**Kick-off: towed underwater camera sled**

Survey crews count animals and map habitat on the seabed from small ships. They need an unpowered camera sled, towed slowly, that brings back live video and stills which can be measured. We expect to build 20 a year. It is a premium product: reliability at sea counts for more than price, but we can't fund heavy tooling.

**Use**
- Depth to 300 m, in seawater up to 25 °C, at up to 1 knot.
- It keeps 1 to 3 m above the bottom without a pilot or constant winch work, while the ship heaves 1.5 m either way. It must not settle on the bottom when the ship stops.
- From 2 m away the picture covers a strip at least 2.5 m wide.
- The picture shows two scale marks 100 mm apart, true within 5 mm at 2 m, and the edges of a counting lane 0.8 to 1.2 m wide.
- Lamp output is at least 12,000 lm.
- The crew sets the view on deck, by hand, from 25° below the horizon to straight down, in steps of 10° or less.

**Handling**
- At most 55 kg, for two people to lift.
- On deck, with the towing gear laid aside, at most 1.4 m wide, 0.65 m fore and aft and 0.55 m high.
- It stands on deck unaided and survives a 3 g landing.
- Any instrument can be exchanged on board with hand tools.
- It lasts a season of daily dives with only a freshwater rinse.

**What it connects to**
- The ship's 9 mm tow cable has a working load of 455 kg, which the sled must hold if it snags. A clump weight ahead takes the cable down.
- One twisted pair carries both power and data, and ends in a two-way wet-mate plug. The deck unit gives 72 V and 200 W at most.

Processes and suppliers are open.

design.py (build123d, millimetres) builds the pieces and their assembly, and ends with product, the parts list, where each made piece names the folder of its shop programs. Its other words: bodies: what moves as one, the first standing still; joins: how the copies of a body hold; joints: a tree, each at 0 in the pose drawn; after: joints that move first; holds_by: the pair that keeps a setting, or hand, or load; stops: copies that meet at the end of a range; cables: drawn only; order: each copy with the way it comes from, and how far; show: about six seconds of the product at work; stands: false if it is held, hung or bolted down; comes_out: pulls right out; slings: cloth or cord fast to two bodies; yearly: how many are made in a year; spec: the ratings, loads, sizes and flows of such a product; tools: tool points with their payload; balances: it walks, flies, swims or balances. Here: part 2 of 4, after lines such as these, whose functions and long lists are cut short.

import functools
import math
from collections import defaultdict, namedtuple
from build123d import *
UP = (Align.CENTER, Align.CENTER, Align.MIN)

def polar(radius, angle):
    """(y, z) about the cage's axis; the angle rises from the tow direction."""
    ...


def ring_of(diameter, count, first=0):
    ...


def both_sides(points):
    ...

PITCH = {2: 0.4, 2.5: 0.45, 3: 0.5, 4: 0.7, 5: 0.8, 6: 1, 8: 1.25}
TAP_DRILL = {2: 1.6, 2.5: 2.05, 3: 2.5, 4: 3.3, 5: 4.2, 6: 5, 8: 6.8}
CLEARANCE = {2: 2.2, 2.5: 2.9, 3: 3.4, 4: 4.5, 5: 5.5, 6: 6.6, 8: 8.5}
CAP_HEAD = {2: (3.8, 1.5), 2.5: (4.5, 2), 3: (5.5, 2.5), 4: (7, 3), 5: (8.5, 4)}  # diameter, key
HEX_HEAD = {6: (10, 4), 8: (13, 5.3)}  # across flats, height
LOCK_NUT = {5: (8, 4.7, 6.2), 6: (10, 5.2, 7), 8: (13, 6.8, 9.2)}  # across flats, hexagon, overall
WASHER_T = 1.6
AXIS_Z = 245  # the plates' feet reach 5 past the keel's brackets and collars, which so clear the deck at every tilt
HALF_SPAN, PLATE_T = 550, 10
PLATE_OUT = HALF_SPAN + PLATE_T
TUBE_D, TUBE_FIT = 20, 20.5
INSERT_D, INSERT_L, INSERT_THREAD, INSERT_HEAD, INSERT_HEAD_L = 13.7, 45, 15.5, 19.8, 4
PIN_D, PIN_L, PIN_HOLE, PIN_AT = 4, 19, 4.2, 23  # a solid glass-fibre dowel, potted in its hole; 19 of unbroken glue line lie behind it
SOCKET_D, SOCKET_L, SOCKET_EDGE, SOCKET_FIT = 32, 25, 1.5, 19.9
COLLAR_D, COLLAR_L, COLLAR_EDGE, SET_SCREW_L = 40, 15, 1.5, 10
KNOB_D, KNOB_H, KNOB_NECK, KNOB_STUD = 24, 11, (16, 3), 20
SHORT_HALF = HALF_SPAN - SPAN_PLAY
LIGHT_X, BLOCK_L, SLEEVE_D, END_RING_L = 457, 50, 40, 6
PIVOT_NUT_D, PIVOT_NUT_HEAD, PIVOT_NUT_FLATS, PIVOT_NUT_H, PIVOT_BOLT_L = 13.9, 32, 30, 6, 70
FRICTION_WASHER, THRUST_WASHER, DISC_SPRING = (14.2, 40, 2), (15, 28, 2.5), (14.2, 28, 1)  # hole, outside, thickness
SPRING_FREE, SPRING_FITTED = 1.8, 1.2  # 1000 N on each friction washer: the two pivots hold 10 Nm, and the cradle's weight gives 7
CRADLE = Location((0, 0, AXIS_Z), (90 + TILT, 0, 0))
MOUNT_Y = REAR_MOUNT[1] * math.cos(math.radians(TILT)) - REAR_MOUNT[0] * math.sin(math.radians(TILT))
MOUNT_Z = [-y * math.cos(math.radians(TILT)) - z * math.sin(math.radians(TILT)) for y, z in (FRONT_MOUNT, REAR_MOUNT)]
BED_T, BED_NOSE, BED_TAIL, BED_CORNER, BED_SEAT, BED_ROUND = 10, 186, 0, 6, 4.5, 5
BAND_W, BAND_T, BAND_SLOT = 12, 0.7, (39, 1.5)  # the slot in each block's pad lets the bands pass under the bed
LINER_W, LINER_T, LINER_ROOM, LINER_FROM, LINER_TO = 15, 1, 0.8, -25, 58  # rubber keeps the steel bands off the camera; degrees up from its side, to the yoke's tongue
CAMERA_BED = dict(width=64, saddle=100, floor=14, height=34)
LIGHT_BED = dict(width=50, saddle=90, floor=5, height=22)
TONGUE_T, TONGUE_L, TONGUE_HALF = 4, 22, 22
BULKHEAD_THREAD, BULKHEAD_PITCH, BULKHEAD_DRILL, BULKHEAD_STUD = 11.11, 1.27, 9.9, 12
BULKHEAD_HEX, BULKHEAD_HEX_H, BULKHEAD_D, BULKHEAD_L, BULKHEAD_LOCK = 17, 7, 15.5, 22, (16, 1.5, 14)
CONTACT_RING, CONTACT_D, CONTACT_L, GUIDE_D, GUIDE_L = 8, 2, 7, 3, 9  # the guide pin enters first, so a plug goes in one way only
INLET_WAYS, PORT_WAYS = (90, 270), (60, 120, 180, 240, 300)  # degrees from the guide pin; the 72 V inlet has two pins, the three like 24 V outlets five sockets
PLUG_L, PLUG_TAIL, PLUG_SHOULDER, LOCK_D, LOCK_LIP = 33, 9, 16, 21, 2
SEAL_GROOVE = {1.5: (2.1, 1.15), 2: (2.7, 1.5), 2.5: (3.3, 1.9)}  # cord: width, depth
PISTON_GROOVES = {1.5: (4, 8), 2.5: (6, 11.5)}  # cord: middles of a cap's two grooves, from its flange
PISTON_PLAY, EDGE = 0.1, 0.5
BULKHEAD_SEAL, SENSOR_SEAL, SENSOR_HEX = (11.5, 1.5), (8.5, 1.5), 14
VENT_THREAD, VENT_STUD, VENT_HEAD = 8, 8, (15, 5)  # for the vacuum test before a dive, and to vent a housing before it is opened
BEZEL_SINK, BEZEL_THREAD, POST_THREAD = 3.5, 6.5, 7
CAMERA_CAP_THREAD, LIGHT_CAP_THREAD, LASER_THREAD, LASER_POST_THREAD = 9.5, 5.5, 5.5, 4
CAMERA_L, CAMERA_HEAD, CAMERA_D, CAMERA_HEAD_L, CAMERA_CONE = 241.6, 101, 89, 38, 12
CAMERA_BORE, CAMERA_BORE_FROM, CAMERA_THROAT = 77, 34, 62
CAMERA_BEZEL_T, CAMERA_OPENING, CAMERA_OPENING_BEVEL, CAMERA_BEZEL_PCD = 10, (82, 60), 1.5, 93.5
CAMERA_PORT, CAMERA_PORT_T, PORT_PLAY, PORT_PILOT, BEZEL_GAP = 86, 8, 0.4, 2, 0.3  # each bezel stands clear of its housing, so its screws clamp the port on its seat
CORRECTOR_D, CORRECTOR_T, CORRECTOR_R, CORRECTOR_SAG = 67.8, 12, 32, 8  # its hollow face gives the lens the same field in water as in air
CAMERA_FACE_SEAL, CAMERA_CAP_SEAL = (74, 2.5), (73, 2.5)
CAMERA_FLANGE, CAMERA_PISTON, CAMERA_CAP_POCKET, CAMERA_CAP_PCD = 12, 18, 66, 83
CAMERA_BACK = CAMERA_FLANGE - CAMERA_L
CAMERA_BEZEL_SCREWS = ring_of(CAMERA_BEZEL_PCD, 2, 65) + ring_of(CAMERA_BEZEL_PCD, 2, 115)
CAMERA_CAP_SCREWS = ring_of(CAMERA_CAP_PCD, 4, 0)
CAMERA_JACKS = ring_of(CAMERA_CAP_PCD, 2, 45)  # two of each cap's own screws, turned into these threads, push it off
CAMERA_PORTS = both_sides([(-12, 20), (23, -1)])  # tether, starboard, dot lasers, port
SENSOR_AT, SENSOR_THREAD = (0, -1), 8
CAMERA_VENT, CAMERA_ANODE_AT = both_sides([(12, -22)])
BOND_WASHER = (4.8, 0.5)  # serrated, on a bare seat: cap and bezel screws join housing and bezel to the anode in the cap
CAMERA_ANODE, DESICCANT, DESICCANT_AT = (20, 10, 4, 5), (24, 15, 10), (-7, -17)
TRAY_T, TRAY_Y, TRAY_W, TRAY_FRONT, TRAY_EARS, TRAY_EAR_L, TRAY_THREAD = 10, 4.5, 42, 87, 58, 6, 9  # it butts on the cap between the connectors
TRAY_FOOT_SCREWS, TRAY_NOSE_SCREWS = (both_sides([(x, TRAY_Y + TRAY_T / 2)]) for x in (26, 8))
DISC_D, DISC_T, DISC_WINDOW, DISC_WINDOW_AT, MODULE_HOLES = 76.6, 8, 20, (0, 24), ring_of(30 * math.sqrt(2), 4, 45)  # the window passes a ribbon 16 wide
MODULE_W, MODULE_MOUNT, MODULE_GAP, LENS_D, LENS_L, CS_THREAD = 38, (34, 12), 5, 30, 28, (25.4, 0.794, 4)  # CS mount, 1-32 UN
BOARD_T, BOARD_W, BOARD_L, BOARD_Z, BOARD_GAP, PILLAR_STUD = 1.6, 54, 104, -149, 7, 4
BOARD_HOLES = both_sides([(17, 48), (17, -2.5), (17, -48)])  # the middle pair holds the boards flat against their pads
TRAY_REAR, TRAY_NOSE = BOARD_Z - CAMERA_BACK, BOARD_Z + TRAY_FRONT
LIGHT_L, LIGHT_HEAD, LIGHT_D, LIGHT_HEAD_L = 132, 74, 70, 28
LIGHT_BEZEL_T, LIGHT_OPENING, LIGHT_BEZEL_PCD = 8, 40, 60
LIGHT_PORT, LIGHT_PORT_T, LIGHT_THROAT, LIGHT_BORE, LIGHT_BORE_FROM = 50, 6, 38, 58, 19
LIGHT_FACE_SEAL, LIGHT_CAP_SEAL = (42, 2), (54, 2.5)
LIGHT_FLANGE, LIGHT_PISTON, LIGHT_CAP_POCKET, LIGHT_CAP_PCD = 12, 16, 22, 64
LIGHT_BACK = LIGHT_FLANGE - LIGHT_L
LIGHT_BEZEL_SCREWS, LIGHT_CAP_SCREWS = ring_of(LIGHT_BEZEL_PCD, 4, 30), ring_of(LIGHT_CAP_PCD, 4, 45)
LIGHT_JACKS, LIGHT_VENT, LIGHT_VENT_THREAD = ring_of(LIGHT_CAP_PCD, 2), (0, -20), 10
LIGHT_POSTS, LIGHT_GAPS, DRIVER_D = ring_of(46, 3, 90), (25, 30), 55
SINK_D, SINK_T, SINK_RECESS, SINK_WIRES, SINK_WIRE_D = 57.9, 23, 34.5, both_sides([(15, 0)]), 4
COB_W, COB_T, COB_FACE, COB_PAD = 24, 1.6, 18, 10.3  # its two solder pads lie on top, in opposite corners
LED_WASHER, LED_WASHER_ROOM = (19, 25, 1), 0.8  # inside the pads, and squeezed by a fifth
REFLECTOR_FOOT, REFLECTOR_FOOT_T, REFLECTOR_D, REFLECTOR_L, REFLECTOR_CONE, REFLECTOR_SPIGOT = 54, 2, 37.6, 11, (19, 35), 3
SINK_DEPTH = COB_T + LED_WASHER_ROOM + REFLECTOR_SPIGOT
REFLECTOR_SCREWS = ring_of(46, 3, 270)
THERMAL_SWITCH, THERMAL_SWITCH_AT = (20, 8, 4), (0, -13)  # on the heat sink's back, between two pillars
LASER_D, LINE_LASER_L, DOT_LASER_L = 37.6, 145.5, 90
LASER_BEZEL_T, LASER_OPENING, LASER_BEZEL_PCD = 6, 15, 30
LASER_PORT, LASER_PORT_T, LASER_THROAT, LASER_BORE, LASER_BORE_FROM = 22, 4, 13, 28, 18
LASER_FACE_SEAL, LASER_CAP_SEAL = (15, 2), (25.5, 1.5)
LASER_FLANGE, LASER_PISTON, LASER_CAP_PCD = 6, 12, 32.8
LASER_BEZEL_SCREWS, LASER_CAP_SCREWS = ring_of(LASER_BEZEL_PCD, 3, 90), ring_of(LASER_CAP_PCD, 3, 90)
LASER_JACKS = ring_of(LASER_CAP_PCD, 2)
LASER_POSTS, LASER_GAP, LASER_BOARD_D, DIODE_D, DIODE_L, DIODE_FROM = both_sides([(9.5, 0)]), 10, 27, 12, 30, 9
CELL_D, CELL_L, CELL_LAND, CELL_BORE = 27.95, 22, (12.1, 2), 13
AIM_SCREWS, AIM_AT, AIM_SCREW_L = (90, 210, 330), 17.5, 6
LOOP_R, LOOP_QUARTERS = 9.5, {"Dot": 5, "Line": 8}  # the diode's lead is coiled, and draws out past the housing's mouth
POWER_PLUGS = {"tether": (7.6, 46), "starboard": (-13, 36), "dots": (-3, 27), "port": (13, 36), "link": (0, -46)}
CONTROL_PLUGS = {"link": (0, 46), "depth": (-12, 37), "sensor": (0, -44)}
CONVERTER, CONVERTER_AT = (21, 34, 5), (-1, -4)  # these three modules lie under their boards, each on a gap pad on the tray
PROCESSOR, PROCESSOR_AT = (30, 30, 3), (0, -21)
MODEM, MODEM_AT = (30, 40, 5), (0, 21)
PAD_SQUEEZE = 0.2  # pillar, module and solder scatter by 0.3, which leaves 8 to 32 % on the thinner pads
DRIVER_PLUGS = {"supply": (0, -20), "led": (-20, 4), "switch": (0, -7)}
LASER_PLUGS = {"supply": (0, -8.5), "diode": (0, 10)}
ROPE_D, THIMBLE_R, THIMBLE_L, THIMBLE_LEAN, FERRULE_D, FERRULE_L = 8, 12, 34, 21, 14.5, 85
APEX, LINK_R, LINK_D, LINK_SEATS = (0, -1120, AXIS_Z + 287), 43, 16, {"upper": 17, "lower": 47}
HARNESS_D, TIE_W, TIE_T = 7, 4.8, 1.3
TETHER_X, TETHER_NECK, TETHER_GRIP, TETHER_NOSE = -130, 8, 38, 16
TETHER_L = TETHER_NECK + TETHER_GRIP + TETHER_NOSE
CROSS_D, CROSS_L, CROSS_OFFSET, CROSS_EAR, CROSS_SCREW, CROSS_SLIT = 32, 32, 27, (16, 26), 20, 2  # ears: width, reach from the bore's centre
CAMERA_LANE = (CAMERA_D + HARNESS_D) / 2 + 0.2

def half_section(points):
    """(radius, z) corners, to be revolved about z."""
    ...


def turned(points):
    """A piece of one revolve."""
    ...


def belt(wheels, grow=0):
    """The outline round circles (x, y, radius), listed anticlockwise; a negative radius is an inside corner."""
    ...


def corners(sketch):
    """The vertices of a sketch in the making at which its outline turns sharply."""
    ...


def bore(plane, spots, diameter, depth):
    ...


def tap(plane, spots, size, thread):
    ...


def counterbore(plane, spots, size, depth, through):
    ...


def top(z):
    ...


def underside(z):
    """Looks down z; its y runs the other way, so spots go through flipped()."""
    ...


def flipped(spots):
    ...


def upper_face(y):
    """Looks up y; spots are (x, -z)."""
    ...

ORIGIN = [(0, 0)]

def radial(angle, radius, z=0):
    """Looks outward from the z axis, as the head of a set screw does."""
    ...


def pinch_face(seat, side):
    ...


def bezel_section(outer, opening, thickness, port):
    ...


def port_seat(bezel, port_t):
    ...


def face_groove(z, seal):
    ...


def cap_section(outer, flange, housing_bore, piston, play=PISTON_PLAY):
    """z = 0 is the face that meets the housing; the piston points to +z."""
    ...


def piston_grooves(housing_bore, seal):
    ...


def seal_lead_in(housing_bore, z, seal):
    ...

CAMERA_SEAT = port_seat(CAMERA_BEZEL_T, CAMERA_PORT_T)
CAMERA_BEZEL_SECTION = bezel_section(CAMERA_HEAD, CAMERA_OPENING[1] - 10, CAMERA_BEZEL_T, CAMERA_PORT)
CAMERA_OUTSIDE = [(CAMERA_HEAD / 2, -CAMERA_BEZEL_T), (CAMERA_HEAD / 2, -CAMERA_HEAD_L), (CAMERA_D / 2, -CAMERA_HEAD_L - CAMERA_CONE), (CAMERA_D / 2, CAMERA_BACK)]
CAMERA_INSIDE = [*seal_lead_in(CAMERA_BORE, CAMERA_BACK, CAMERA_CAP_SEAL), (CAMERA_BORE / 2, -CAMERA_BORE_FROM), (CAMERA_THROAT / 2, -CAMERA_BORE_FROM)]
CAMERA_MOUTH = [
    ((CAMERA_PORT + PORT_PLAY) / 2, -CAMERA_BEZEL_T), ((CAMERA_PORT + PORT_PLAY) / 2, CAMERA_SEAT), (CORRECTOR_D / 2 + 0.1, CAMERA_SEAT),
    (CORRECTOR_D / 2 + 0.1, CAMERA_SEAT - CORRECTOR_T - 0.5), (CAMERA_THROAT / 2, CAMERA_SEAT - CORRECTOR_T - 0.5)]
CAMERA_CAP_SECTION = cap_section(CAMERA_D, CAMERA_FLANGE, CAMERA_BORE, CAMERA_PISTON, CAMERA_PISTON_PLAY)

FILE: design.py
def camera_opening():
    with BuildSketch() as opening:
        Circle(CAMERA_OPENING[0] / 2)
        Rectangle(2 * CAMERA_OPENING[0], CAMERA_OPENING[1], mode=Mode.INTERSECT)
        fillet(corners(opening), 6)
    return opening.sketch


def make_camera_bezel():
    with BuildPart() as bezel:
        revolve(half_section(CAMERA_BEZEL_SECTION), Axis.Z)
        extrude(camera_opening(), CAMERA_BEZEL_T, dir=(0, 0, -1), mode=Mode.SUBTRACT)
        chamfer(bezel.faces().sort_by(Axis.Z)[-1].inner_wires()[0].edges(), CAMERA_OPENING_BEVEL)
        counterbore(top(0), CAMERA_BEZEL_SCREWS, 2.5, BEZEL_SINK, CAMERA_BEZEL_T)
    return bezel.part


def make_camera_housing():
    with BuildPart() as housing:
        revolve(half_section(CAMERA_OUTSIDE + CAMERA_INSIDE + CAMERA_MOUTH[::-1]), Axis.Z)
        face_groove(CAMERA_SEAT, CAMERA_FACE_SEAL)
        tap(top(-CAMERA_BEZEL_T), CAMERA_BEZEL_SCREWS, 2.5, BEZEL_THREAD)
        tap(underside(CAMERA_BACK), flipped(CAMERA_CAP_SCREWS), 2.5, CAMERA_CAP_THREAD)
    return housing.part


def make_camera_cap():
    with BuildPart() as cap:
        revolve(half_section(CAMERA_CAP_SECTION), Axis.Z)
        piston_grooves(CAMERA_BORE, CAMERA_CAP_SEAL)
        bore(top(CAMERA_PISTON), ORIGIN, CAMERA_CAP_POCKET, CAMERA_PISTON)
        bore(top(0), CAMERA_PORTS, BULKHEAD_THREAD, CAMERA_FLANGE)
        bore(top(0), [SENSOR_AT], SENSOR_THREAD, CAMERA_FLANGE)
        bore(top(0), [CAMERA_VENT], VENT_THREAD, CAMERA_FLANGE)
        bore(top(0), CAMERA_CAP_SCREWS, CLEARANCE[2.5], CAMERA_FLANGE)
        bore(top(0), CAMERA_JACKS, 2.5, CAMERA_FLANGE)
        tap(underside(-CAMERA_FLANGE), flipped([CAMERA_ANODE_AT]), CAMERA_ANODE[2], POST_THREAD)
        tap(top(0), TRAY_FOOT_SCREWS, 3, POST_THREAD)
    return cap.part


def tray_outline(allowance=0):
    """About the boards' middle; y points to the cap."""
    with BuildSketch() as outline, Locations((0, TRAY_REAR + allowance)):
        Rectangle(TRAY_W, TRAY_REAR - TRAY_NOSE + 2 * allowance, align=(Align.CENTER, Align.MAX))
        Rectangle(TRAY_EARS, TRAY_EAR_L + allowance, align=(Align.CENTER, Align.MAX))
    return outline.sketch


def make_camera_tray():
    """A solid spine with a board on each side. It leads their 12 W into the cap and the sea, at 1.2 K/W; its nose carries the sensor disc."""
    with BuildPart() as tray:
        extrude(tray_outline(), TRAY_T)
        bore(top(TRAY_T), BOARD_HOLES, 3, TRAY_T)
        bore(upper_face(TRAY_REAR), [(x, TRAY_Y - y) for x, y in TRAY_FOOT_SCREWS], CLEARANCE[3], TRAY_EAR_L)
        tap(Plane.XZ.offset(-TRAY_NOSE), [(x, y - TRAY_Y) for x, y in TRAY_NOSE_SCREWS], 3, TRAY_THREAD)
    return tray.part


DISC_SECTION = [(0, DISC_T), (DISC_D / 2 - 1, DISC_T), (DISC_D / 2, DISC_T - 1), (DISC_D / 2, EDGE), (DISC_D / 2 - EDGE, 0), (0, 0)]


def make_sensor_disc():
    """Centres the sensor and lens in the housing's bore."""
    with BuildPart() as disc:
        revolve(half_section(DISC_SECTION), Axis.Z)
        bore(top(DISC_T), [DISC_WINDOW_AT], DISC_WINDOW, DISC_T)
        bore(top(DISC_T), MODULE_HOLES, 2.5, DISC_T)
        counterbore(top(DISC_T), TRAY_NOSE_SCREWS, 3, BEZEL_SINK, DISC_T)
    return disc.part


LIGHT_SEAT = port_seat(LIGHT_BEZEL_T, LIGHT_PORT_T)
LIGHT_BEZEL_SECTION = bezel_section(LIGHT_HEAD, LIGHT_OPENING, LIGHT_BEZEL_T, LIGHT_PORT)
LIGHT_OUTSIDE = [(LIGHT_HEAD / 2, -LIGHT_BEZEL_T), (LIGHT_HEAD / 2, -LIGHT_HEAD_L), (LIGHT_D / 2, -LIGHT_HEAD_L - 3), (LIGHT_D / 2, LIGHT_BACK)]
LIGHT_INSIDE = [*seal_lead_in(LIGHT_BORE, LIGHT_BACK, LIGHT_CAP_SEAL), (LIGHT_BORE / 2, -LIGHT_BORE_FROM), (LIGHT_THROAT / 2, -LIGHT_BORE_FROM)]
LIGHT_MOUTH = [((LIGHT_PORT + PORT_PLAY) / 2, -LIGHT_BEZEL_T), ((LIGHT_PORT + PORT_PLAY) / 2, LIGHT_SEAT), (LIGHT_THROAT / 2, LIGHT_SEAT)]
LIGHT_CAP_SECTION = cap_section(LIGHT_D, LIGHT_FLANGE, LIGHT_BORE, LIGHT_PISTON)
SINK_SECTION = [(0, SINK_T - SINK_DEPTH), (SINK_RECESS / 2, SINK_T - SINK_DEPTH), (SINK_RECESS / 2, SINK_T), (SINK_D / 2 - 1, SINK_T), (SINK_D / 2, SINK_T - 1), (SINK_D / 2, EDGE), (SINK_D / 2 - EDGE, 0), (0, 0)]
SINK_SEAT = 6  # metal under the heads of the screws that hold the sink
REFLECTOR_SECTION = [
    (REFLECTOR_CONE[1] / 2, REFLECTOR_L), (REFLECTOR_D / 2, REFLECTOR_L), (REFLECTOR_D / 2, REFLECTOR_FOOT_T), (REFLECTOR_FOOT / 2, REFLECTOR_FOOT_T),
    (REFLECTOR_FOOT / 2, 0), (LED_WASHER[1] / 2, 0), (LED_WASHER[1] / 2, -REFLECTOR_SPIGOT), (REFLECTOR_CONE[0] / 2, -REFLECTOR_SPIGOT), (REFLECTOR_CONE[0] / 2, EDGE - REFLECTOR_SPIGOT)]


def make_light_bezel():
    with BuildPart() as bezel:
        revolve(half_section(LIGHT_BEZEL_SECTION), Axis.Z)
        counterbore(top(0), LIGHT_BEZEL_SCREWS, 3, BEZEL_SINK, LIGHT_BEZEL_T)
    return bezel.part


def make_light_housing():
    with BuildPart() as housing:
        revolve(half_section(LIGHT_OUTSIDE + LIGHT_INSIDE + LIGHT_MOUTH[::-1]), Axis.Z)
        face_groove(LIGHT_SEAT, LIGHT_FACE_SEAL)
        tap(top(-LIGHT_BEZEL_T), LIGHT_BEZEL_SCREWS, 3, BEZEL_THREAD)
        tap(underside(LIGHT_BACK), flipped(LIGHT_CAP_SCREWS), 2.5, LIGHT_CAP_THREAD)
    return housing.part


def make_light_cap():
    with BuildPart() as cap:
        revolve(half_section(LIGHT_CAP_SECTION), Axis.Z)
        piston_grooves(LIGHT_BORE, LIGHT_CAP_SEAL)
        bore(top(LIGHT_PISTON), ORIGIN, LIGHT_CAP_POCKET, LIGHT_PISTON)
        bore(top(0), ORIGIN, BULKHEAD_THREAD, LIGHT_FLANGE)
        bore(top(0), LIGHT_CAP_SCREWS, CLEARANCE[2.5], LIGHT_FLANGE)
        bore(top(0), LIGHT_JACKS, 2.5, LIGHT_FLANGE)
        bore(top(LIGHT_PISTON), [LIGHT_VENT], TAP_DRILL[VENT_THREAD], LIGHT_PISTON + LIGHT_FLANGE)
        bore(underside(-LIGHT_FLANGE), flipped([LIGHT_VENT]), VENT_THREAD, LIGHT_VENT_THREAD)
        tap(top(LIGHT_PISTON), LIGHT_POSTS, 3, POST_THREAD)
    return cap.part


def make_heat_sink():
    with BuildPart() as sink:
        revolve(half_section(SINK_SECTION), Axis.Z)
        counterbore(top(SINK_T), LIGHT_POSTS, 3, SINK_T - SINK_SEAT, SINK_T)
        tap(top(SINK_T), REFLECTOR_SCREWS, 2.5, POST_THREAD)
        bore(top(SINK_T), SINK_WIRES, SINK_WIRE_D, SINK_T)
    return sink.part


def make_reflector():
    """Its spigot presses the LED onto the sink through a silicone washer; the pads and their wires lie outside it, under the foot."""
    with BuildPart() as reflector:
        revolve(half_section(REFLECTOR_SECTION), Axis.Z)
        bore(top(REFLECTOR_FOOT_T), REFLECTOR_SCREWS, CLEARANCE[2.5], REFLECTOR_FOOT_T)
    return reflector.part


LASER_SEAT = port_seat(LASER_BEZEL_T, LASER_PORT_T)
LASER_BEZEL_SECTION = bezel_section(LASER_D, LASER_OPENING, LASER_BEZEL_T, LASER_PORT)
LASER_MOUTH = [((LASER_PORT + PORT_PLAY) / 2, -LASER_BEZEL_T), ((LASER_PORT + PORT_PLAY) / 2, LASER_SEAT), (LASER_THROAT / 2, LASER_SEAT)]
LASER_CAP_SECTION = cap_section(LASER_D, LASER_FLANGE, LASER_BORE, LASER_PISTON)


def laser_outside(length):
    return [(LASER_D / 2, -LASER_BEZEL_T), (LASER_D / 2, LASER_FLANGE - length)]


def laser_inside(length):
    return [*seal_lead_in(LASER_BORE, LASER_FLANGE - length, LASER_CAP_SEAL), (LASER_BORE / 2, -LASER_BORE_FROM), (LASER_THROAT / 2, -LASER_BORE_FROM)]


def laser_housing(length):
    with BuildPart() as housing:
        revolve(half_section(laser_outside(length) + laser_inside(length) + LASER_MOUTH[::-1]), Axis.Z)
        face_groove(LASER_SEAT, LASER_FACE_SEAL)
        tap(top(-LASER_BEZEL_T), LASER_BEZEL_SCREWS, 2, LASER_THREAD)
        tap(underside(LASER_FLANGE - length), flipped(LASER_CAP_SCREWS), 2, LASER_THREAD)
    return housing.part


def make_line_laser_housing():
    return laser_housing(LINE_LASER_L)


def make_dot_laser_housing():
    return laser_housing(DOT_LASER_L)


LASER_SINK = (4, 2.2)  # counterbore for M2


def make_laser_bezel():
    with BuildPart() as bezel:
        revolve(half_section(LASER_BEZEL_SECTION), Axis.Z)
        bore(top(0), LASER_BEZEL_SCREWS, *LASER_SINK)
        bore(top(0), LASER_BEZEL_SCREWS, CLEARANCE[2], LASER_BEZEL_T)
    return bezel.part


def make_laser_cap():
    with BuildPart() as cap:
        revolve(half_section(LASER_CAP_SECTION), Axis.Z)
        piston_grooves(LASER_BORE, LASER_CAP_SEAL)
        bore(top(LASER_PISTON), ORIGIN, BULKHEAD_THREAD, LASER_PISTON + LASER_FLANGE)
        bore(top(0), LASER_CAP_SCREWS, CLEARANCE[2], LASER_FLANGE)
        bore(top(0), LASER_JACKS, 2, LASER_FLANGE)
        tap(top(LASER_PISTON), LASER_POSTS, 2, LASER_POST_THREAD)
    return cap.part


CELL_SECTION = [
    (CELL_LAND[0] / 2, 0), (CELL_D / 2 - EDGE, 0), (CELL_D / 2, -EDGE), (CELL_D / 2, -CELL_L),
    (CELL_BORE / 2, -CELL_L), (CELL_BORE / 2, -CELL_LAND[1]), (CELL_LAND[0] / 2, -CELL_LAND[1])]


def make_laser_cell():
    """Turned in a vee block, the beam is set true to it within 0.5 mrad by three set screws; the module is then potted. z = 0 seats in the housing."""
    with BuildPart() as cell:
        revolve(half_section(CELL_SECTION), Axis.Z)
        for angle in AIM_SCREWS:
            bore(radial(angle, CELL_D / 2, -AIM_AT), ORIGIN, 2, CELL_D / 2)
    return cell.part


# ---------------------------------------------------------------- bare boards

MOUNTING_HOLE = {2: 2.2, 3: 3.2}


def camera_board():
    with BuildPart() as board:
        with BuildSketch():
            Rectangle(BOARD_W, BOARD_L)
        extrude(amount=BOARD_T)
        bore(top(BOARD_T), BOARD_HOLES, MOUNTING_HOLE[3], BOARD_T)
    return board.part


def round_board(diameter, holes, screw):
    with BuildPart() as board:
        Cylinder(diameter / 2, BOARD_T, align=UP)
        bore(top(BOARD_T), holes, MOUNTING_HOLE[screw], BOARD_T)
    return board.part


def make_power_board():
    return camera_board()


def make_control_board():
    return camera_board()


def make_led_driver_board():
    return round_board(DRIVER_D, LIGHT_POSTS, 3)


def make_laser_driver_board():
    return round_board(LASER_BOARD_D, LASER_POSTS, 2)


# ---------------------------------------------------------------- bought parts


def hexagon(across_flats, z, height, mode=Mode.ADD):
    with BuildSketch(top(z)) as section:
        RegularPolygon(across_flats / 2, 6, major_radius=False)
    extrude(section.sketch, height, mode=mode)


def shank(size, length):
    revolve(half_section([(0, 0), (size / 2, 0), (size / 2, size / 10 - length), (size * 0.4, -length), (0, -length)]), Axis.Z)


def make_cap_screw(size, length):
    head, key = CAP_HEAD[size]
    with BuildPart() as screw:
        revolve(half_section([(0, 0), (head / 2, 0), (head / 2, size * 0.9), (head / 2 - size / 10, size), (0, size)]), Axis.Z)
        shank(size, length)
        hexagon(key, size * 0.45, size, Mode.SUBTRACT)
    return screw.part


def make_bonding_screw(length):
    """z = 0 is the seat of its captive washer."""
    diameter, thickness = BOND_WASHER
    with BuildPart() as screw:
        Cylinder(diameter / 2, thickness, align=UP)
        with Locations((0, 0, thickness)):
            add(make_cap_screw(2.5, length))
    return screw.part


def make_hex_bolt(size, length):
    flats, height = HEX_HEAD[size]
    with BuildPart() as bolt:
        hexagon(flats, 0, height)
        revolve(half_section([(0, 0), (flats, 0), (flats * 0.6, height * 0.82), (flats * 0.48, height), (0, height)]), Axis.Z, mode=Mode.INTERSECT)
        shank(size, length)
    return bolt.part


def make_pivot_bolt():
    with BuildPart() as bolt:
        with BuildSketch(Plane.XZ):
            with BuildLine():
                Polyline((2.9, 4.4), (0, 4.4), (0, 0), (7, 0), (7, 0.7))
                RadiusArc((7, 0.7), (2.9, 4.4), -8)
            make_face()
        revolve(axis=Axis.Z)
        shank(8, PIVOT_BOLT_L)
        hexagon(5, 1.5, 3, Mode.SUBTRACT)
    return bolt.part


def make_set_screw(size, length):
    with BuildPart() as screw:
        shank(size, length)
        hexagon(size / 2, -0.6 * size, size, Mode.SUBTRACT)
    return screw.part


def make_lock_nut(size):
    flats, height, overall = LOCK_NUT[size]
    with BuildPart() as nut:
        hexagon(flats, 0, height)
        with Locations((0, 0, height)):
            Cone(flats * 0.47, flats * 0.4, overall - height, align=UP)
        bore(top(overall), ORIGIN, size, overall)
    return nut.part


def make_washer(hole, outer, thickness=WASHER_T):
    return turned([(hole / 2, 0), (outer / 2, 0), (outer / 2, thickness), (hole / 2, thickness)])


def make_disc_spring():
    """As fitted."""
    hole, outer, t = DISC_SPRING
    return turned([(outer / 2, 0), (outer / 2, t), (hole / 2, SPRING_FITTED), (hole / 2, SPRING_FITTED - t)])

def make_dowel():
    r, end = PIN_D / 2, PIN_L / 2
    return turned([(0, -end), (r - EDGE, -end), (r, EDGE - end), (r, end - EDGE), (r - EDGE, end), (0, end)])


def make_spring_pin(diameter, length, wall):
    with BuildPart() as pin:
        Cylinder(diameter / 2, length)
        Cylinder(diameter / 2 - wall, length, mode=Mode.SUBTRACT)
    return pin.part


def make_anode(diameter, length, size, stud):
    with BuildPart() as anode:
        Cylinder(diameter / 2, length, align=UP)
        fillet(anode.edges().sort_by(Axis.Z)[-1], diameter / 10)
        shank(size, stud)
    return anode.part


STANDOFF = {2: (4, 3), 2.5: (5, 6), 3: (5.5, 6)}  # across flats, stud


def standoff_thread(length):
    return min(7, length - 1)


def make_standoff(size, length, short_stud=None):
    flats, stud = STANDOFF[size]
    with BuildPart() as post:
        hexagon(flats, 0, length)
        shank(size, short_stud or stud)
        bore(top(length), ORIGIN, size, standoff_thread(length))
    return post.part


def make_knob(stud):
    with BuildPart() as knob:
        neck, neck_h = KNOB_NECK
        revolve(half_section([(0, 0), (neck / 2, 0), (neck / 2, neck_h), (KNOB_D / 2 - 1, neck_h), (KNOB_D / 2, neck_h + 1), (KNOB_D / 2, KNOB_H - 1.5), (KNOB_D / 2 - 1.5, KNOB_H), (0, KNOB_H)]), Axis.Z)
        bore(top(KNOB_H), ring_of(KNOB_D + 2, 12), 3.6, KNOB_H - neck_h)
        shank(6, stud)
    return knob.part


def make_flanged_bush(bush):
    """z = 0 is the flange's seat; the body points to -z."""
    b, r, f, t = bush.bore / 2, bush.outer / 2, bush.flange / 2, bush.flange_t
    tip = t - bush.length
    return turned([(b, tip), (r - 0.3, tip), (r, tip + 0.8), (r, 0), (f, 0), (f, t), (b + 0.3, t), (b, t - 0.3)])


def make_eye_bolt():
    with BuildPart() as bolt:
        Cone(7, 4, 16, align=UP)
        with Locations((0, 0, 30)):
            Torus(15, 3.25, rotation=(90, 0, 0))
        shank(6, 16)
    return bolt.part


def make_o_ring(inside, cord):
    with BuildPart() as ring:
        Torus((inside + cord) / 2, cord / 2)
    return ring.part


def make_port(diameter, thickness):
    return turned([(0, 0), (diameter / 2 - 0.3, 0), (diameter / 2, 0.3), (diameter / 2, thickness - 0.3), (diameter / 2 - 0.3, thickness), (0, thickness)])


def make_corrector():
    rim = math.sqrt(CORRECTOR_R**2 - (CORRECTOR_R - CORRECTOR_SAG) ** 2)
    with BuildPart() as lens:
        with BuildSketch(Plane.XZ):
            with BuildLine():
                Polyline((0, CORRECTOR_SAG), (0, CORRECTOR_T), (CORRECTOR_D / 2, CORRECTOR_T), (CORRECTOR_D / 2, 0), (rim, 0))
                TangentArc((0, CORRECTOR_SAG), (rim, 0), tangent=(1, 0))
            make_face()
        revolve(axis=Axis.Z)
    return lens.part


def make_sensor_module():
    with BuildPart() as module:
        Box(MODULE_W, MODULE_W, BOARD_T, align=UP)
        Cylinder(MODULE_MOUNT[0] / 2, BOARD_T + MODULE_MOUNT[1], align=UP)
        bore(top(BOARD_T + MODULE_MOUNT[1]), ORIGIN, CS_THREAD[0], MODULE_MOUNT[1] - 1)
        bore(top(BOARD_T), MODULE_HOLES, 2.7, BOARD_T)
    return module.part


def make_lens():
    r, t = LENS_D / 2, CS_THREAD[0] / 2
    return turned([(0, -CS_THREAD[2]), (t, -CS_THREAD[2]), (t, 0), (r, 0), (r, 10), (r - 1, 10), (r - 1, 14), (r, 14), (r, LENS_L), (r - 2, LENS_L), (r - 5, LENS_L - 3), (0, LENS_L - 1)])


def make_depth_sensor():
    with BuildPart() as sensor:
        hexagon(SENSOR_HEX, 0, 6)
        face_groove(SEAL_GROOVE[SENSOR_SEAL[1]][1], SENSOR_SEAL)
        shank(SENSOR_THREAD, CAMERA_FLANGE + 2)
        bore(top(6), ORIGIN, 4, 2)
    return sensor.part


def make_vent_plug():
    diameter, height = VENT_HEAD
    with BuildPart() as plug:
        revolve(half_section([(0, 0), (diameter / 2, 0), (diameter / 2, height - EDGE), (diameter / 2 - EDGE, height), (0, height)]), Axis.Z)
        face_groove(SEAL_GROOVE[SENSOR_SEAL[1]][1], SENSOR_SEAL)
        shank(VENT_THREAD, VENT_STUD)
        hexagon(5, 1, height, Mode.SUBTRACT)
    return plug.part


def make_desiccant():
    with BuildPart() as pack:
        Box(*DESICCANT, align=UP)
        fillet(pack.edges().filter_by(Axis.Z), 4)
    return pack.part


def make_slab(width, length, height):
    with BuildPart() as slab:
        Box(width, length, height, align=UP)
    return slab.part


def pad_size(module):
    return (*module[:2], (BOARD_GAP - module[2]) / (1 - PAD_SQUEEZE))


def make_gap_pad(module):
    """At its free thickness."""
    return make_slab(*pad_size(module))


def make_cob_led():
    with BuildPart() as led:
        Box(COB_W, COB_W, COB_T, align=UP)
        Cylinder(COB_FACE / 2, COB_T + 0.5, align=UP)
    return led.part


def make_laser_module():
    return turned([(0, -DIODE_L), (DIODE_D / 2, -DIODE_L), (DIODE_D / 2, 0), (DIODE_D / 2 - 2, 0), (DIODE_D / 2 - 2, -1), (0, -1)])


def contacts(face, ways, pins):
    """The contact pins and the guide pin that stand on a connector's face, or the sockets for them."""
    for angles, diameter, length in ((ways, CONTACT_D, CONTACT_L), ([0], GUIDE_D, GUIDE_L)):
        spots = [polar(CONTACT_RING / 2, 90 + angle) for angle in angles]
        if pins:
            with Locations(face), Locations(*spots):
                Cylinder(diameter / 2, length, align=UP)
        else:
            bore(face, spots, diameter, length + 1)


def make_bulkhead(ways, pins):
    """z = 0 seats on the cap, over the O-ring in its own face; the contacts point to +z."""
    thread, _, start = BULKHEAD_LOCK
    with BuildPart() as connector:
        hexagon(BULKHEAD_HEX, 0, BULKHEAD_HEX_H)
        shank(BULKHEAD_THREAD, BULKHEAD_STUD)
        Cylinder(BULKHEAD_D / 2, BULKHEAD_L, align=UP)
        face_groove(SEAL_GROOVE[BULKHEAD_SEAL[1]][1], BULKHEAD_SEAL)
        with Locations((0, 0, start)):
            Cylinder(thread / 2, BULKHEAD_L - start, align=UP)
        contacts(top(BULKHEAD_L), ways, pins)
    return connector.part


def make_lead_plug(ways, pins):
    r = BULKHEAD_D / 2
    with BuildPart() as plug:
        revolve(half_section([(0, 0), (r, 0), (r, PLUG_SHOULDER), (r - 1.5, PLUG_SHOULDER), (r - 1.5, PLUG_SHOULDER + 8), (PLUG_TAIL / 2, PLUG_L), (0, PLUG_L)]), Axis.Z)
        contacts(Rot(0, 180, 0), ways, pins)
    return plug.part


LOCK_FROM = BULKHEAD_LOCK[2] - BULKHEAD_L


def make_locking_sleeve():
    r, thread, lip = LOCK_D / 2, BULKHEAD_LOCK[0] / 2, BULKHEAD_D / 2 - 1.3
    end = PLUG_SHOULDER + LOCK_LIP
    return turned([(thread, LOCK_FROM), (r, LOCK_FROM), (r, end - 1.5), (r - 1.5, end), (lip, end), (lip, PLUG_SHOULDER), (thread, PLUG_SHOULDER)])


TETHER_THREAD_FROM = TETHER_L + LOCK_FROM


def make_tether_plug():
    """z = 0 is its tail. Its nose has the pins of the camera's inlet and the same thread, for the sleeve on the tow cable's plug."""
    r, neck, thread, shoulder = TUBE_D / 2, BULKHEAD_D / 2, BULKHEAD_LOCK[0] / 2, TETHER_NECK + TETHER_GRIP
    outline = [(0, 0), (PLUG_TAIL / 2, 0), (r, TETHER_NECK), (r, shoulder - EDGE), (r - EDGE, shoulder), (neck, shoulder), (neck, TETHER_THREAD_FROM), (thread, TETHER_THREAD_FROM)]
    with BuildPart() as plug:
        revolve(half_section([*outline, (thread, TETHER_L), (0, TETHER_L)]), Axis.Z)
        contacts(top(TETHER_L), INLET_WAYS, pins=True)
    return plug.part


CROSS_SEAT = Pos(0, CROSS_OFFSET) * Rot(0, 90, 0)  # the second bore, about the first


def make_cross_clamp():
    """Two slit sleeves at right angles, each drawn shut by a captive screw through its ears."""
    width, reach = CROSS_EAR
    seats = [Rot(0, 0, 180), CROSS_SEAT]
    with BuildPart() as clamp:
        with Locations(*seats):
            Cylinder(CROSS_D / 2, CROSS_L)
            Box(width, reach, CROSS_L / 2, align=(Align.CENTER, Align.MIN, Align.CENTER))
            Cylinder(TUBE_D / 2, 2 * CROSS_L, mode=Mode.SUBTRACT)
            Box(CROSS_SLIT, reach, CROSS_L, align=(Align.CENTER, Align.MIN, Align.CENTER), mode=Mode.SUBTRACT)
            with Locations(Pos(width / 2, CROSS_SCREW) * Rot(0, 90, 0)):
                add(make_cap_screw(5, width))
    return clamp.part


def strap(inside, width, thickness):
    extrude(inside(thickness), width / 2, both=True)
    extrude(inside(0), width, both=True, mode=Mode.SUBTRACT)


def band_clamp(inside, worm):
    """A worm-drive band as drawn tight; worm is where its housing sits on the band."""
    with BuildPart() as clamp:
        with Locations(worm):
            Box(14, 3, BAND_W + 1)
            with Locations(Location((-7, 4, 0), (0, 90, 0))):
                Cylinder(4, 14, align=UP)
                Cylinder(3, 20, align=UP)
        strap(inside, BAND_W, BAND_T)
    return clamp.part


def saddle_band(radius, bed_sizes, worm_angle, liner=0, tongue=False):
    """Round an instrument of that radius, over its liner, and under its bed."""
    x, y = bed_sizes["width"] / 2 - BED_ROUND, BED_ROUND - BED_T - bed_sizes["floor"] - radius
    wheels = [(-x, y, BED_ROUND), (x, y, BED_ROUND), (0, 0, radius + liner)]
    if tongue:
        edge = math.sqrt((radius + TONGUE_T) ** 2 - TONGUE_HALF ** 2)
        wheels += [(TONGUE_HALF, edge, 0.05), (0, 0, radius + TONGUE_T), (-TONGUE_HALF, edge, 0.05), (0, 0, radius + liner)]
    return band_clamp(lambda grow: belt(wheels, grow), Rot(0, 0, worm_angle) * Pos(0, radius + liner))


def make_light_band():
    return saddle_band(LIGHT_D / 2, LIGHT_BED, 0)


def make_camera_band():
    return saddle_band(CAMERA_D / 2, CAMERA_BED, 95, LINER_ROOM)


def make_yoke_band():
    return saddle_band(CAMERA_D / 2, CAMERA_BED, 95, LINER_ROOM, tongue=True)


def make_band_liner(end):
    """A strip stuck round the camera up to that angle, at its free thickness."""
    with BuildPart() as liner:
        with BuildSketch(Plane.XZ.rotated((0, 0, LINER_FROM))), Locations(((CAMERA_D + LINER_T) / 2, 0)):
            Rectangle(LINER_T, LINER_W)
        revolve(axis=Axis.Z, revolution_arc=end - LINER_FROM)
    return liner.part


def harness_at(diameter):
    """Middles of the two leads that a tie holds on a tube of that diameter."""
    return both_sides([(HARNESS_D / 2 + 0.2, math.sqrt((diameter / 2 + HARNESS_D / 2 + 0.2) ** 2 - (HARNESS_D / 2 + 0.2) ** 2))])


def cable_tie(wheels):
    with BuildPart() as tie:
        with Locations((0, -wheels[0][2] - 2.2, 0)):
            Box(7, 5, 7)
        strap(lambda grow: belt(wheels, grow), TIE_W, TIE_T)
    return tie.part


def make_tube_tie():
    return cable_tie([(0, 0, TUBE_D / 2)] + [(*spot, HARNESS_D / 2 + 0.2) for spot in harness_at(TUBE_D)])


def make_sleeve_tie():
    return cable_tie([(0, 0, SLEEVE_D / 2)] + [(*spot, HARNESS_D / 2 + 0.2) for spot in harness_at(SLEEVE_D)])


def make_camera_tie():
    return cable_tie([(0, 0, CAMERA_D / 2), (0, CAMERA_LANE, HARNESS_D / 2 + 0.2)])


def bent_wire(path, diameter):
    with BuildSketch(Plane(origin=path @ 0, z_dir=path % 0)) as section:
        Circle(diameter / 2)
    sweep(section.sketch, path)


def bow_radius(shackle):
    return (shackle.jaw + shackle.wire) / 2


def shackle_half(shackle):
    return shackle.jaw / 2 + shackle.wire + 0.3


def shackle_pin_length(shackle):
    return 2 * shackle_half(shackle) + LOCK_NUT[shackle.wire][2] + 1.5 * PITCH[shackle.wire]  # through a lock nut


def make_shackle_bow(shackle):
    """The pin lies along y; the bow reaches along x."""
    r, start = bow_radius(shackle), shackle.wire / 2 + 1
    with BuildPart() as bow:
        with BuildLine(mode=Mode.PRIVATE) as path:
            Line((start, r), (shackle.length - r, r))
            ThreePointArc((shackle.length - r, r), (shackle.length, 0), (shackle.length - r, -r))
            Line((shackle.length - r, -r), (start, -r))
        bent_wire(path.wire(), shackle.wire)
        with Locations((0, r, 0), (0, -r, 0)):
            Cylinder(shackle.eye / 2, shackle.wire + 0.6, rotation=(90, 0, 0))
        bore(upper_face(2 * r), ORIGIN, shackle.wire + 0.3, 4 * r)
    return bow.part


def make_shackle_pin(shackle):
    r = shackle.wire / 2
    with BuildPart() as pin:
        revolve(half_section([(0, 0), (r + 2, 0), (r + 2, 2), (r + 1, 3.5), (0, 3.5)]), Axis.Z)
        shank(shackle.wire, shackle_pin_length(shackle))
        hexagon(r + 1, 1, 3, Mode.SUBTRACT)
    return pin.part


def rope_eye():
    """The rope round its thimble; the origin is the middle of the crown, and the rope leaves along x."""
    end = THIMBLE_L - 10
    with BuildPart() as eye:
        with BuildLine(mode=Mode.PRIVATE) as path:
            crown = ThreePointArc(polar(THIMBLE_R, 90 + THIMBLE_LEAN), (-THIMBLE_R, 0), polar(THIMBLE_R, -90 - THIMBLE_LEAN))
            leg = (end - (crown @ 0).X) / math.cos(math.radians(THIMBLE_LEAN))
            upper = Line(crown @ 0 - (crown % 0) * leg, crown @ 0)
            Line(crown @ 1, crown @ 1 + (crown % 1) * leg)
        bent_wire(path.wire(), ROPE_D - 1)
        with Locations(Location((end - 2, 0, 0), (0, 90, 0))):
            Cone((upper @ 0).Y + ROPE_D / 2 + 1, ROPE_D / 2 + 1, 12, align=UP)
    return eye.part


def make_ferrule():
    """The swaged ferrule under its heat-shrink sleeve."""
    r = FERRULE_D / 2
    return turned([(ROPE_D / 2, 0), (r - 1, 0), (r, 3), (r, FERRULE_L - 22), (r - 1.2, FERRULE_L - 16), (r - 1.2, FERRULE_L), (ROPE_D / 2, FERRULE_L)])


def leg_ends(length, sag):
    """Both eyes of a leg whose chord lies along x and which sags toward -y."""
    lean = math.degrees(4 * sag / length)
    return Location((0, 0, 0), (0, 0, -lean)), Location((length, 0, 0), (0, 0, 180 + lean))


def make_bridle_leg(length, sag):
    """Wire rope with a thimbled eye at each end; length lies between the middles of their crowns."""
    ends = leg_ends(length, sag)
    throats, mouths = ([(end * Pos(x, 0)).position for end in ends] for x in (THIMBLE_L - 2, THIMBLE_L + FERRULE_L))
    with BuildPart() as leg:
        with Locations(*ends):
            add(rope_eye())
        with BuildLine(mode=Mode.PRIVATE) as rope:
            Line(throats[0], mouths[0])
            TangentArc(*mouths, tangent=mouths[0] - throats[0])
            Line(mouths[1], throats[1])
        bent_wire(rope.wire(), ROPE_D)
    return leg.part


def make_master_link():
    with BuildPart() as link:
        Torus(LINK_R, LINK_D / 2)
    return link.part


# ---------------------------------------------------------------- places, joins and order of assembly

PLACES, BODIES, JOINS, CABLES = defaultdict(list), defaultdict(list), [], []
X, Y, Z = Vector(1, 0, 0), Vector(0, 1, 0), Vector(0, 0, 1)
FLIP = Rot(180, 0, 0)
SIDES = (-1, 1)


def copy_of(piece, place, body):
    PLACES[piece].append(place)
    BODIES[body].append(name := f"{piece}-{len(PLACES[piece])}")
    return name


def point(place, x=0, y=0, z=0):
    return (place * Pos(x, y, z)).position


def heading(place, x=0, y=0, z=1):
    return point(place, x, y, z) - place.position


def put(names, way=None, travel=0, **more):
    step = {"put": [names] if isinstance(names, str) else list(names), **more}
    return step if way is None else {**step, "from": list(way), "travel": travel}


def group(name, steps, way=None, travel=0, **more):
    return [{"group": name, "steps": steps}, put("@" + name, way, travel, **more)]


def fit(piece, places, body, travel):
    """Copies that go in along their own axis, as screws do."""
    return put([copy_of(piece, place, body) for place in places], heading(places[0]), travel)


def spread(at, spots, z, turn=Location()):
    return [at * Pos(x, y, z) * turn for x, y in spots]


def across(x, spot=(0, 0), way=1):
    """On the span at x, with z pointing along way * x."""
    return Location(Plane(origin=(x, spot[0], AXIS_Z + spot[1]), x_dir=(0, way, 0), z_dir=(way, 0, 0)))


def flat(x, thickness, spot=(0, 0)):
    """A flat piece whose middle plane lies at x."""
    return across(x - thickness / 2, spot)


def cable(d, finish, start, stations, end):
    """Each of its places is (body, point, heading); a station without a heading is passed halfway between the directions from and to its neighbours."""
    ways = [start, *stations, end]
    middle = [b if len(b) == 3 else (*b, (b[1] - a[1]).normalized() + (c[1] - b[1]).normalized()) for a, b, c in zip(ways, ways[1:], ways[2:])]
    CABLES.append({"d": d, "finish": finish, "through": [[body, list(at), list(way.normalized())] for body, at, way in (start, *middle, end)]})


def cradle_cable(d, finish, at, points, leaves, arrives):
    """A lead that stays on the cradle, given in the coordinates of at."""
    ways = [("cradle", point(at, *p)) for p in points]
    cable(d, finish, (*ways[0], heading(at, *leaves)), ways[1:-1], (*ways[-1], heading(at, *arrives)))


def socket(tube, spot, side, body, stand_off):
    """Pressed onto a tube's end, over its dowel."""
    name = copy_of("Tube socket", across(side * (HALF_SPAN - stand_off), spot, -side), body)
    JOINS.append([name, tube, "press"])
    return put(name, X * side, SOCKET_L + stand_off + 5)


def finished_tube(piece, spot, body, label, sockets=()):
    """A tube with an insert bonded and dowelled into each end; sockets: the sides that get theirs at once."""
    tube = copy_of(piece, across(0, spot), body)
    steps, half = [put(tube)], HALF_SPAN if piece == "Cage tube" else SHORT_HALF
    for side in SIDES:
        insert = copy_of("Tube insert", across(side * half, spot, side), body)
        pin = copy_of("Dowel", across(side * (half - PIN_AT), spot) * Rot(90, 0, 0), body)
        steps += [put(insert, X * side, INSERT_L), put(pin, Z, TUBE_D)]
        JOINS.extend([[insert, tube, "glue"], [pin, tube, "glue"], [pin, insert, "glue"]])
    return {"group": label, "steps": steps + [socket(tube, spot, side, body, HALF_SPAN - half) for side in sockets]}


def thread_on(names, side, x):
    """Slid along the tubes from that side's end, until their leading face is at x."""
    return put(names, X * side, HALF_SPAN - side * x + 5)


def rings(piece, spots, x, side, body, screw_at=None, turn=180):
    """Slid on from that side until their leading face is at x, and locked if they have a set screw."""
    places = [across(x, spot, side) * Rot(0, 0, turn) for spot in spots]
    steps = [thread_on([copy_of(piece, place, body) for place in places], side, x)]
    if screw_at:
        steps.append(fit("Set screw", [place * Pos(0, TUBE_D / 2 + SET_SCREW_L, screw_at) * Rot(-90, 0, 0) for place in places], body, 12))
    return steps


def collars(spots, x, side, body):
    return rings("Collar", spots, x, side, body, COLLAR_L / 2, 90 * side)


def knob(spot, side, body):
    return fit("Knob", [across(side * PLATE_OUT, spot, side)], body, KNOB_STUD + 2)


def cap_seals(piece, cap, seal):
    return [put(copy_of(piece, cap * Pos(0, 0, z), "cradle"), in_place="threaded") for z in PISTON_GROOVES[seal[1]]]


def front_end(at, kind, seat, seal, screw, screws, sink):
    """Face seal, port, bezel and its screws."""
    ahead = heading(at)
    return [
        put(copy_of(f"{kind} face seal", at * Pos(0, 0, seat - SEAL_GROOVE[seal[1]][1] / 2), "cradle"), ahead, 20),
        put(copy_of(f"{kind} port", at * Pos(0, 0, seat), "cradle"), ahead, 20),
        put(copy_of(f"{kind} bezel", at, "cradle"), ahead, 20),
        fit(screw, spread(at, screws, -sink), "cradle", 20)]


def through_cap(piece, seal, at, spots, length):
    """Connectors, a vent plug or the depth sensor, each screwed into a cap over its O-ring."""
    ring, (_, cord) = seal
    seals = spread(at, spots, -length - SEAL_GROOVE[cord][1] / 2, FLIP)
    return [fit(ring, seals, "cradle", 10), fit(piece, spread(at, spots, -length, FLIP), "cradle", 20)]


def bulkheads(at, spots, length, piece="Bulkhead connector"):
    return through_cap(piece, ("Connector seal", BULKHEAD_SEAL), at, spots, length)


def vent_plug(at, spot, length):
    return through_cap("Vent plug", ("Sensor seal", SENSOR_SEAL), at, [spot], length)


def plug_in(at, spots, length, piece="Lead plug"):
    places = spread(at, spots, -length - BULKHEAD_L, FLIP)
    return [fit(piece, places, "cradle", 15), fit("Locking sleeve", places, "cradle", 50)]


def board_on_tray(face, board, modules):
    """Its plugs face away from the tray; each module under it lies on a gap pad."""
    level = face * Pos(0, 0, BOARD_GAP)
    steps, soldered = [fit("Standoff M3x7", spread(face, BOARD_HOLES, 0), "cradle", 10)], [fit(board, [level], "cradle", 10)]
    for piece, pad, spot in modules:
        steps.append(fit(pad, spread(face, [spot], 0), "cradle", 10))
        soldered.append(fit(piece, spread(level, [spot], 0, FLIP), "cradle", 10))
        JOINS.extend([[last(pad), last("Camera tray"), "glue"], [last(piece), last(board), "solder"]])
    return [*steps, *group(board.lower(), soldered, heading(face), 30), fit("Screw M3x6", spread(level, BOARD_HOLES, BOARD_T), "cradle", 10)]


def camera_leads(at):
    """They are plugged in with the chassis on the cap and open all round; each leaves its plug straight."""
    on_power = lambda name, drop=0: (-POWER_PLUGS[name][0], TRAY_Y - BOARD_GAP - BOARD_T - drop, BOARD_Z - POWER_PLUGS[name][1])
    on_control = lambda name, rise=0: (CONTROL_PLUGS[name][0], TRAY_Y + TRAY_T + BOARD_GAP + BOARD_T + rise, BOARD_Z - CONTROL_PLUGS[name][1])
    from_cap = lambda points, side=1: [(side * x, y, CAMERA_BACK + z) for x, y, z in points]
    round_tray, below_tray = [(17, 20, 12), (26, 11, 21), (21, -4, 22), (12, -18, 19), (8, -30, 25)], [(24, -7, 16), (22, -20, 27), (16, -30, 36)]
    for (x, y), name in zip(CAMERA_PORTS, ("tether", "starboard", "dots", "port")):
        way = from_cap((round_tray if y > TRAY_Y else below_tray) + ([(4, -33, 42)] if name == "dots" else []), math.copysign(1, x))
        cradle_cable(2.5, "white plastic", at, [(x, y, CAMERA_BACK), *way, on_power(name, 19), on_power(name, 10), on_power(name)], (0, 0, 1), (0, 1, 0))
    way = from_cap([(*SENSOR_AT, 2), (0, 2, 18), (-2, 2.5, 34), (-14, 2.5, 49), (-27, 3, 51), (-32, 14, 50), (-26, 26, 47), (-17, 32, 44)])
    cradle_cable(1.5, "blue plastic", at, [*way, on_control("depth", 6), on_control("depth")], (0, 0, 1), (0, -1, 0))
    way = from_cap([(9, -24, 124), (24, -18, 114), (32, -2, 98), (32, 12, 74), (28, 24, 52), (16, 31.5, 40), (6, 35.5, 35)])
    cradle_cable(2, "red plastic", at, [on_power("link"), on_power("link", 11), *way, on_control("link", 7), on_control("link")], (0, -1, 0), (0, -1, 0))
    way = [(0, MODULE_W / 2 - 1, DISC_T + MODULE_GAP - TRAY_FRONT), (*DISC_WINDOW_AT, DISC_T / 2 - TRAY_FRONT)]
    cradle_cable(0.3, "white plastic", at, [*way, on_control("sensor", 1)], (0, 0, -1), (0, 0, -1))


def build_camera(at):
    ahead = heading(at)
    cap, disc = at * Pos(0, 0, CAMERA_BACK), at * Pos(0, 0, -TRAY_FRONT)
    tray = at * Pos(0, TRAY_Y, BOARD_Z) * Rot(-90, 0, 0)
    module_z = DISC_T + MODULE_GAP
    chassis = [
        put(copy_of("Camera tray", tray, "cradle")),
        *board_on_tray(tray * Rot(0, 180, 0), "Power board", [("Converter", "Gap pad", CONVERTER_AT)]),
        *board_on_tray(tray * Pos(0, 0, TRAY_T), "Control board", [("Processor", "Processor pad", PROCESSOR_AT), ("Modem", "Modem pad", MODEM_AT)])]
    steps = [
        put(copy_of("Camera cap", cap, "cradle")), *cap_seals("Camera cap seal", cap, CAMERA_CAP_SEAL),
        *through_cap("Depth sensor", ("Sensor seal", SENSOR_SEAL), at, [SENSOR_AT], CAMERA_L),
        *bulkheads(at, CAMERA_PORTS[:1], CAMERA_L, "Inlet connector"), *bulkheads(at, CAMERA_PORTS[1:], CAMERA_L, "Outlet connector"),
        fit("Desiccant", spread(cap, [DESICCANT_AT], 0), "cradle", 25),
        *group("camera chassis", chassis, ahead, 25),
        fit("Screw M3x12", spread(cap, TRAY_FOOT_SCREWS, TRAY_EAR_L), "cradle", 25),
        fit("Sensor disc", [disc], "cradle", 10),
        fit("Screw M3x12", spread(disc, TRAY_NOSE_SCREWS, DISC_T - BEZEL_SINK), "cradle", 20),
        fit("Standoff M2.5x5", spread(disc, MODULE_HOLES, DISC_T), "cradle", 10),
        fit("Sensor module", [disc * Pos(0, 0, module_z)], "cradle", 10),
        fit("Screw M2.5x5", spread(disc, MODULE_HOLES, module_z + BOARD_T), "cradle", 20),
        fit("Lens", [disc * Pos(0, 0, module_z + BOARD_T + MODULE_MOUNT[1])], "cradle", 10),
        fit("Camera housing", [at], "cradle", CAMERA_L),
        fit("Cap bonding screw", spread(at, CAMERA_CAP_SCREWS, -CAMERA_L, FLIP), "cradle", 35),
        fit("Corrector lens", [at * Pos(0, 0, CAMERA_MOUTH[-1][1])], "cradle", 25),
        *front_end(at, "Camera", CAMERA_SEAT, CAMERA_FACE_SEAL, "Bezel bonding screw", CAMERA_BEZEL_SCREWS, BEZEL_SINK),
        *vent_plug(at, CAMERA_VENT, CAMERA_L),
        fit("Camera anode", spread(at, [CAMERA_ANODE_AT], -CAMERA_L, FLIP), "cradle", 10)]
    JOINS.extend([[last("Desiccant"), last("Camera cap"), "glue"], [last("Corrector lens"), last("Camera housing"), "glue"]])
    camera_leads(at)
    return steps


def build_light(at):
    ahead = heading(at)
    cap = at * Pos(0, 0, LIGHT_BACK)
    board_z = LIGHT_PISTON + LIGHT_GAPS[0]
    sink_z = board_z + BOARD_T + LIGHT_GAPS[1]
    face_z = sink_z + SINK_T
    floor_z = face_z - SINK_DEPTH
    steps = [
        put(copy_of("Light cap", cap, "cradle")), *cap_seals("Light cap seal", cap, LIGHT_CAP_SEAL),
        *bulkheads(at, ORIGIN, LIGHT_L),
        fit("Standoff M3x25", spread(cap, LIGHT_POSTS, LIGHT_PISTON), "cradle", 10),
        fit("LED driver board", [cap * Pos(0, 0, board_z)], "cradle", 10),
        fit("Standoff M3x30", spread(cap, LIGHT_POSTS, board_z + BOARD_T), "cradle", 10),
        *group(f"{last('Light cap')} sink", [
            fit("Heat sink", [cap * Pos(0, 0, sink_z)], "cradle", 10),
            fit("Thermal switch", [cap * Pos(*THERMAL_SWITCH_AT, sink_z) * FLIP], "cradle", 10)], ahead, 10),
        fit("Screw M3x12", spread(cap, LIGHT_POSTS, sink_z + SINK_SEAT), "cradle", 30),
        fit("COB LED", [cap * Pos(0, 0, floor_z)], "cradle", 10),
        fit("LED washer", [cap * Pos(0, 0, floor_z + COB_T + (LED_WASHER_ROOM - LED_WASHER[2]) / 2)], "cradle", 10),
        fit("Reflector", [cap * Pos(0, 0, face_z)], "cradle", 10),
        fit("Screw M2.5x8", spread(cap, REFLECTOR_SCREWS, face_z + REFLECTOR_FOOT_T), "cradle", 25),
        put(copy_of("Light housing", at, "cradle"), ahead, LIGHT_L),
        fit("Screw M2.5x16", spread(at, LIGHT_CAP_SCREWS, -LIGHT_L, FLIP), "cradle", 35),
        *front_end(at, "Light", LIGHT_SEAT, LIGHT_FACE_SEAL, "Screw M3x10", LIGHT_BEZEL_SCREWS, BEZEL_SINK),
        *vent_plug(at, LIGHT_VENT, LIGHT_L)]
    JOINS.append([last("Thermal switch"), last("Heat sink"), "glue"])
    cradle_cable(2.5, "white plastic", cap, [(0, 0, 0), (0, -6, LIGHT_PISTON), (0, -17, board_z - 12), (*DRIVER_PLUGS["supply"], board_z)], (0, 0, 1), (0, 0, 1))
    cradle_cable(2, "white plastic", cap, [(*DRIVER_PLUGS["switch"], board_z + BOARD_T), (*THERMAL_SWITCH_AT, sink_z - THERMAL_SWITCH[2])], (0, 0, 1), (0, 0, 1))
    for (x, y), colour in zip(SINK_WIRES, ("red", "black")):
        side = math.copysign(1, x)
        plug = (DRIVER_PLUGS["led"][0], DRIVER_PLUGS["led"][1] + side * 1.25, board_z + BOARD_T)
        to_pad = [(side * a, side * b, floor_z + c) for a, b, c in ((14.4, 3, 3.3), (12.5, 7.5, 3.9), (COB_PAD, COB_PAD, COB_T))]
        cradle_cable(1.2, f"{colour} plastic", cap, [plug, (x, y, sink_z - 3), (x, y, floor_z - 6), (x, y, floor_z - 1), *to_pad], (0, 0, 1), (-side, side, -2))
    return steps


def build_laser(at, kind, length):
    ahead = heading(at)
    cap = at * Pos(0, 0, LASER_FLANGE - length)
    board_z = LASER_PISTON + LASER_GAP
    housing = copy_of(f"{kind} laser housing", at, "cradle")
    module = copy_of(f"{kind} laser module", at * Pos(0, 0, -DIODE_FROM), "cradle")
    seat = at * Pos(0, 0, -LASER_BORE_FROM)
    cell = copy_of("Laser cell", seat, "cradle")
    JOINS.extend([[module, cell, "glue"], [cell, housing, "glue"]])
    aimed = [put(cell), put(module, ahead, DIODE_L), *[fit("Aiming screw", [seat * radial(angle, DIODE_D / 2 + AIM_SCREW_L, -AIM_AT)], "cradle", 10) for angle in AIM_SCREWS]]
    plug = [
        put(copy_of("Laser cap", cap, "cradle")), *cap_seals("Laser cap seal", cap, LASER_CAP_SEAL),
        *bulkheads(at, ORIGIN, length),
        fit("Standoff M2x10", spread(cap, LASER_POSTS, LASER_PISTON), "cradle", 6),
        fit("Laser driver board", [cap * Pos(0, 0, board_z)], "cradle", 6),
        fit("Screw M2x5", spread(cap, LASER_POSTS, board_z + BOARD_T), "cradle", 8)]
    cradle_cable(1.5, "white plastic", cap, [(0, 0, BULKHEAD_STUD - LASER_FLANGE), (0, -1, LASER_PISTON), (*LASER_PLUGS["supply"], board_z)], (0, 0, 1), (0, 0, 1))
    start, end, quarters = board_z + BOARD_T, length - LASER_FLANGE - DIODE_FROM - DIODE_L, LOOP_QUARTERS[kind]
    loop = [(*ring_of(2 * LOOP_R, 4, 180)[k % 4], start + 8 + (end - start - 16) * k / (quarters - 1)) for k in range(quarters)]
    cradle_cable(1.5, "red plastic", cap, [(*LASER_PLUGS["diode"], start), *loop, (0, 0, end)], (0, 0, 1), (0, 0, 1))
    return [
        put(housing), *group(f"{cell} aimed", aimed, -ahead, length), *group(f"{housing} cap", plug, -ahead, 35),
        fit("Screw M2x10", spread(at, LASER_CAP_SCREWS, -length, FLIP), "cradle", 35),
        *front_end(at, "Laser", LASER_SEAT, LASER_FACE_SEAL, "Screw M2x8", LASER_BEZEL_SCREWS, LASER_SINK[1])]

def pinch_screw(seat, side):
    return fit("Screw M4x20", [pinch_face(seat, side)], "cradle", 25)


def band(piece, place, grips):
    name = copy_of(piece, place, "cradle")
    JOINS.extend([name, held, "clamp"] for held in grips)
    return put(name, in_place="opened")


def last(piece):
    return f"{piece}-{len(PLACES[piece])}"


def block_places(x):
    return [CRADLE * Pos(x, MOUNT_Y, z) * Rot(0, 90, 0) for z in MOUNT_Z]
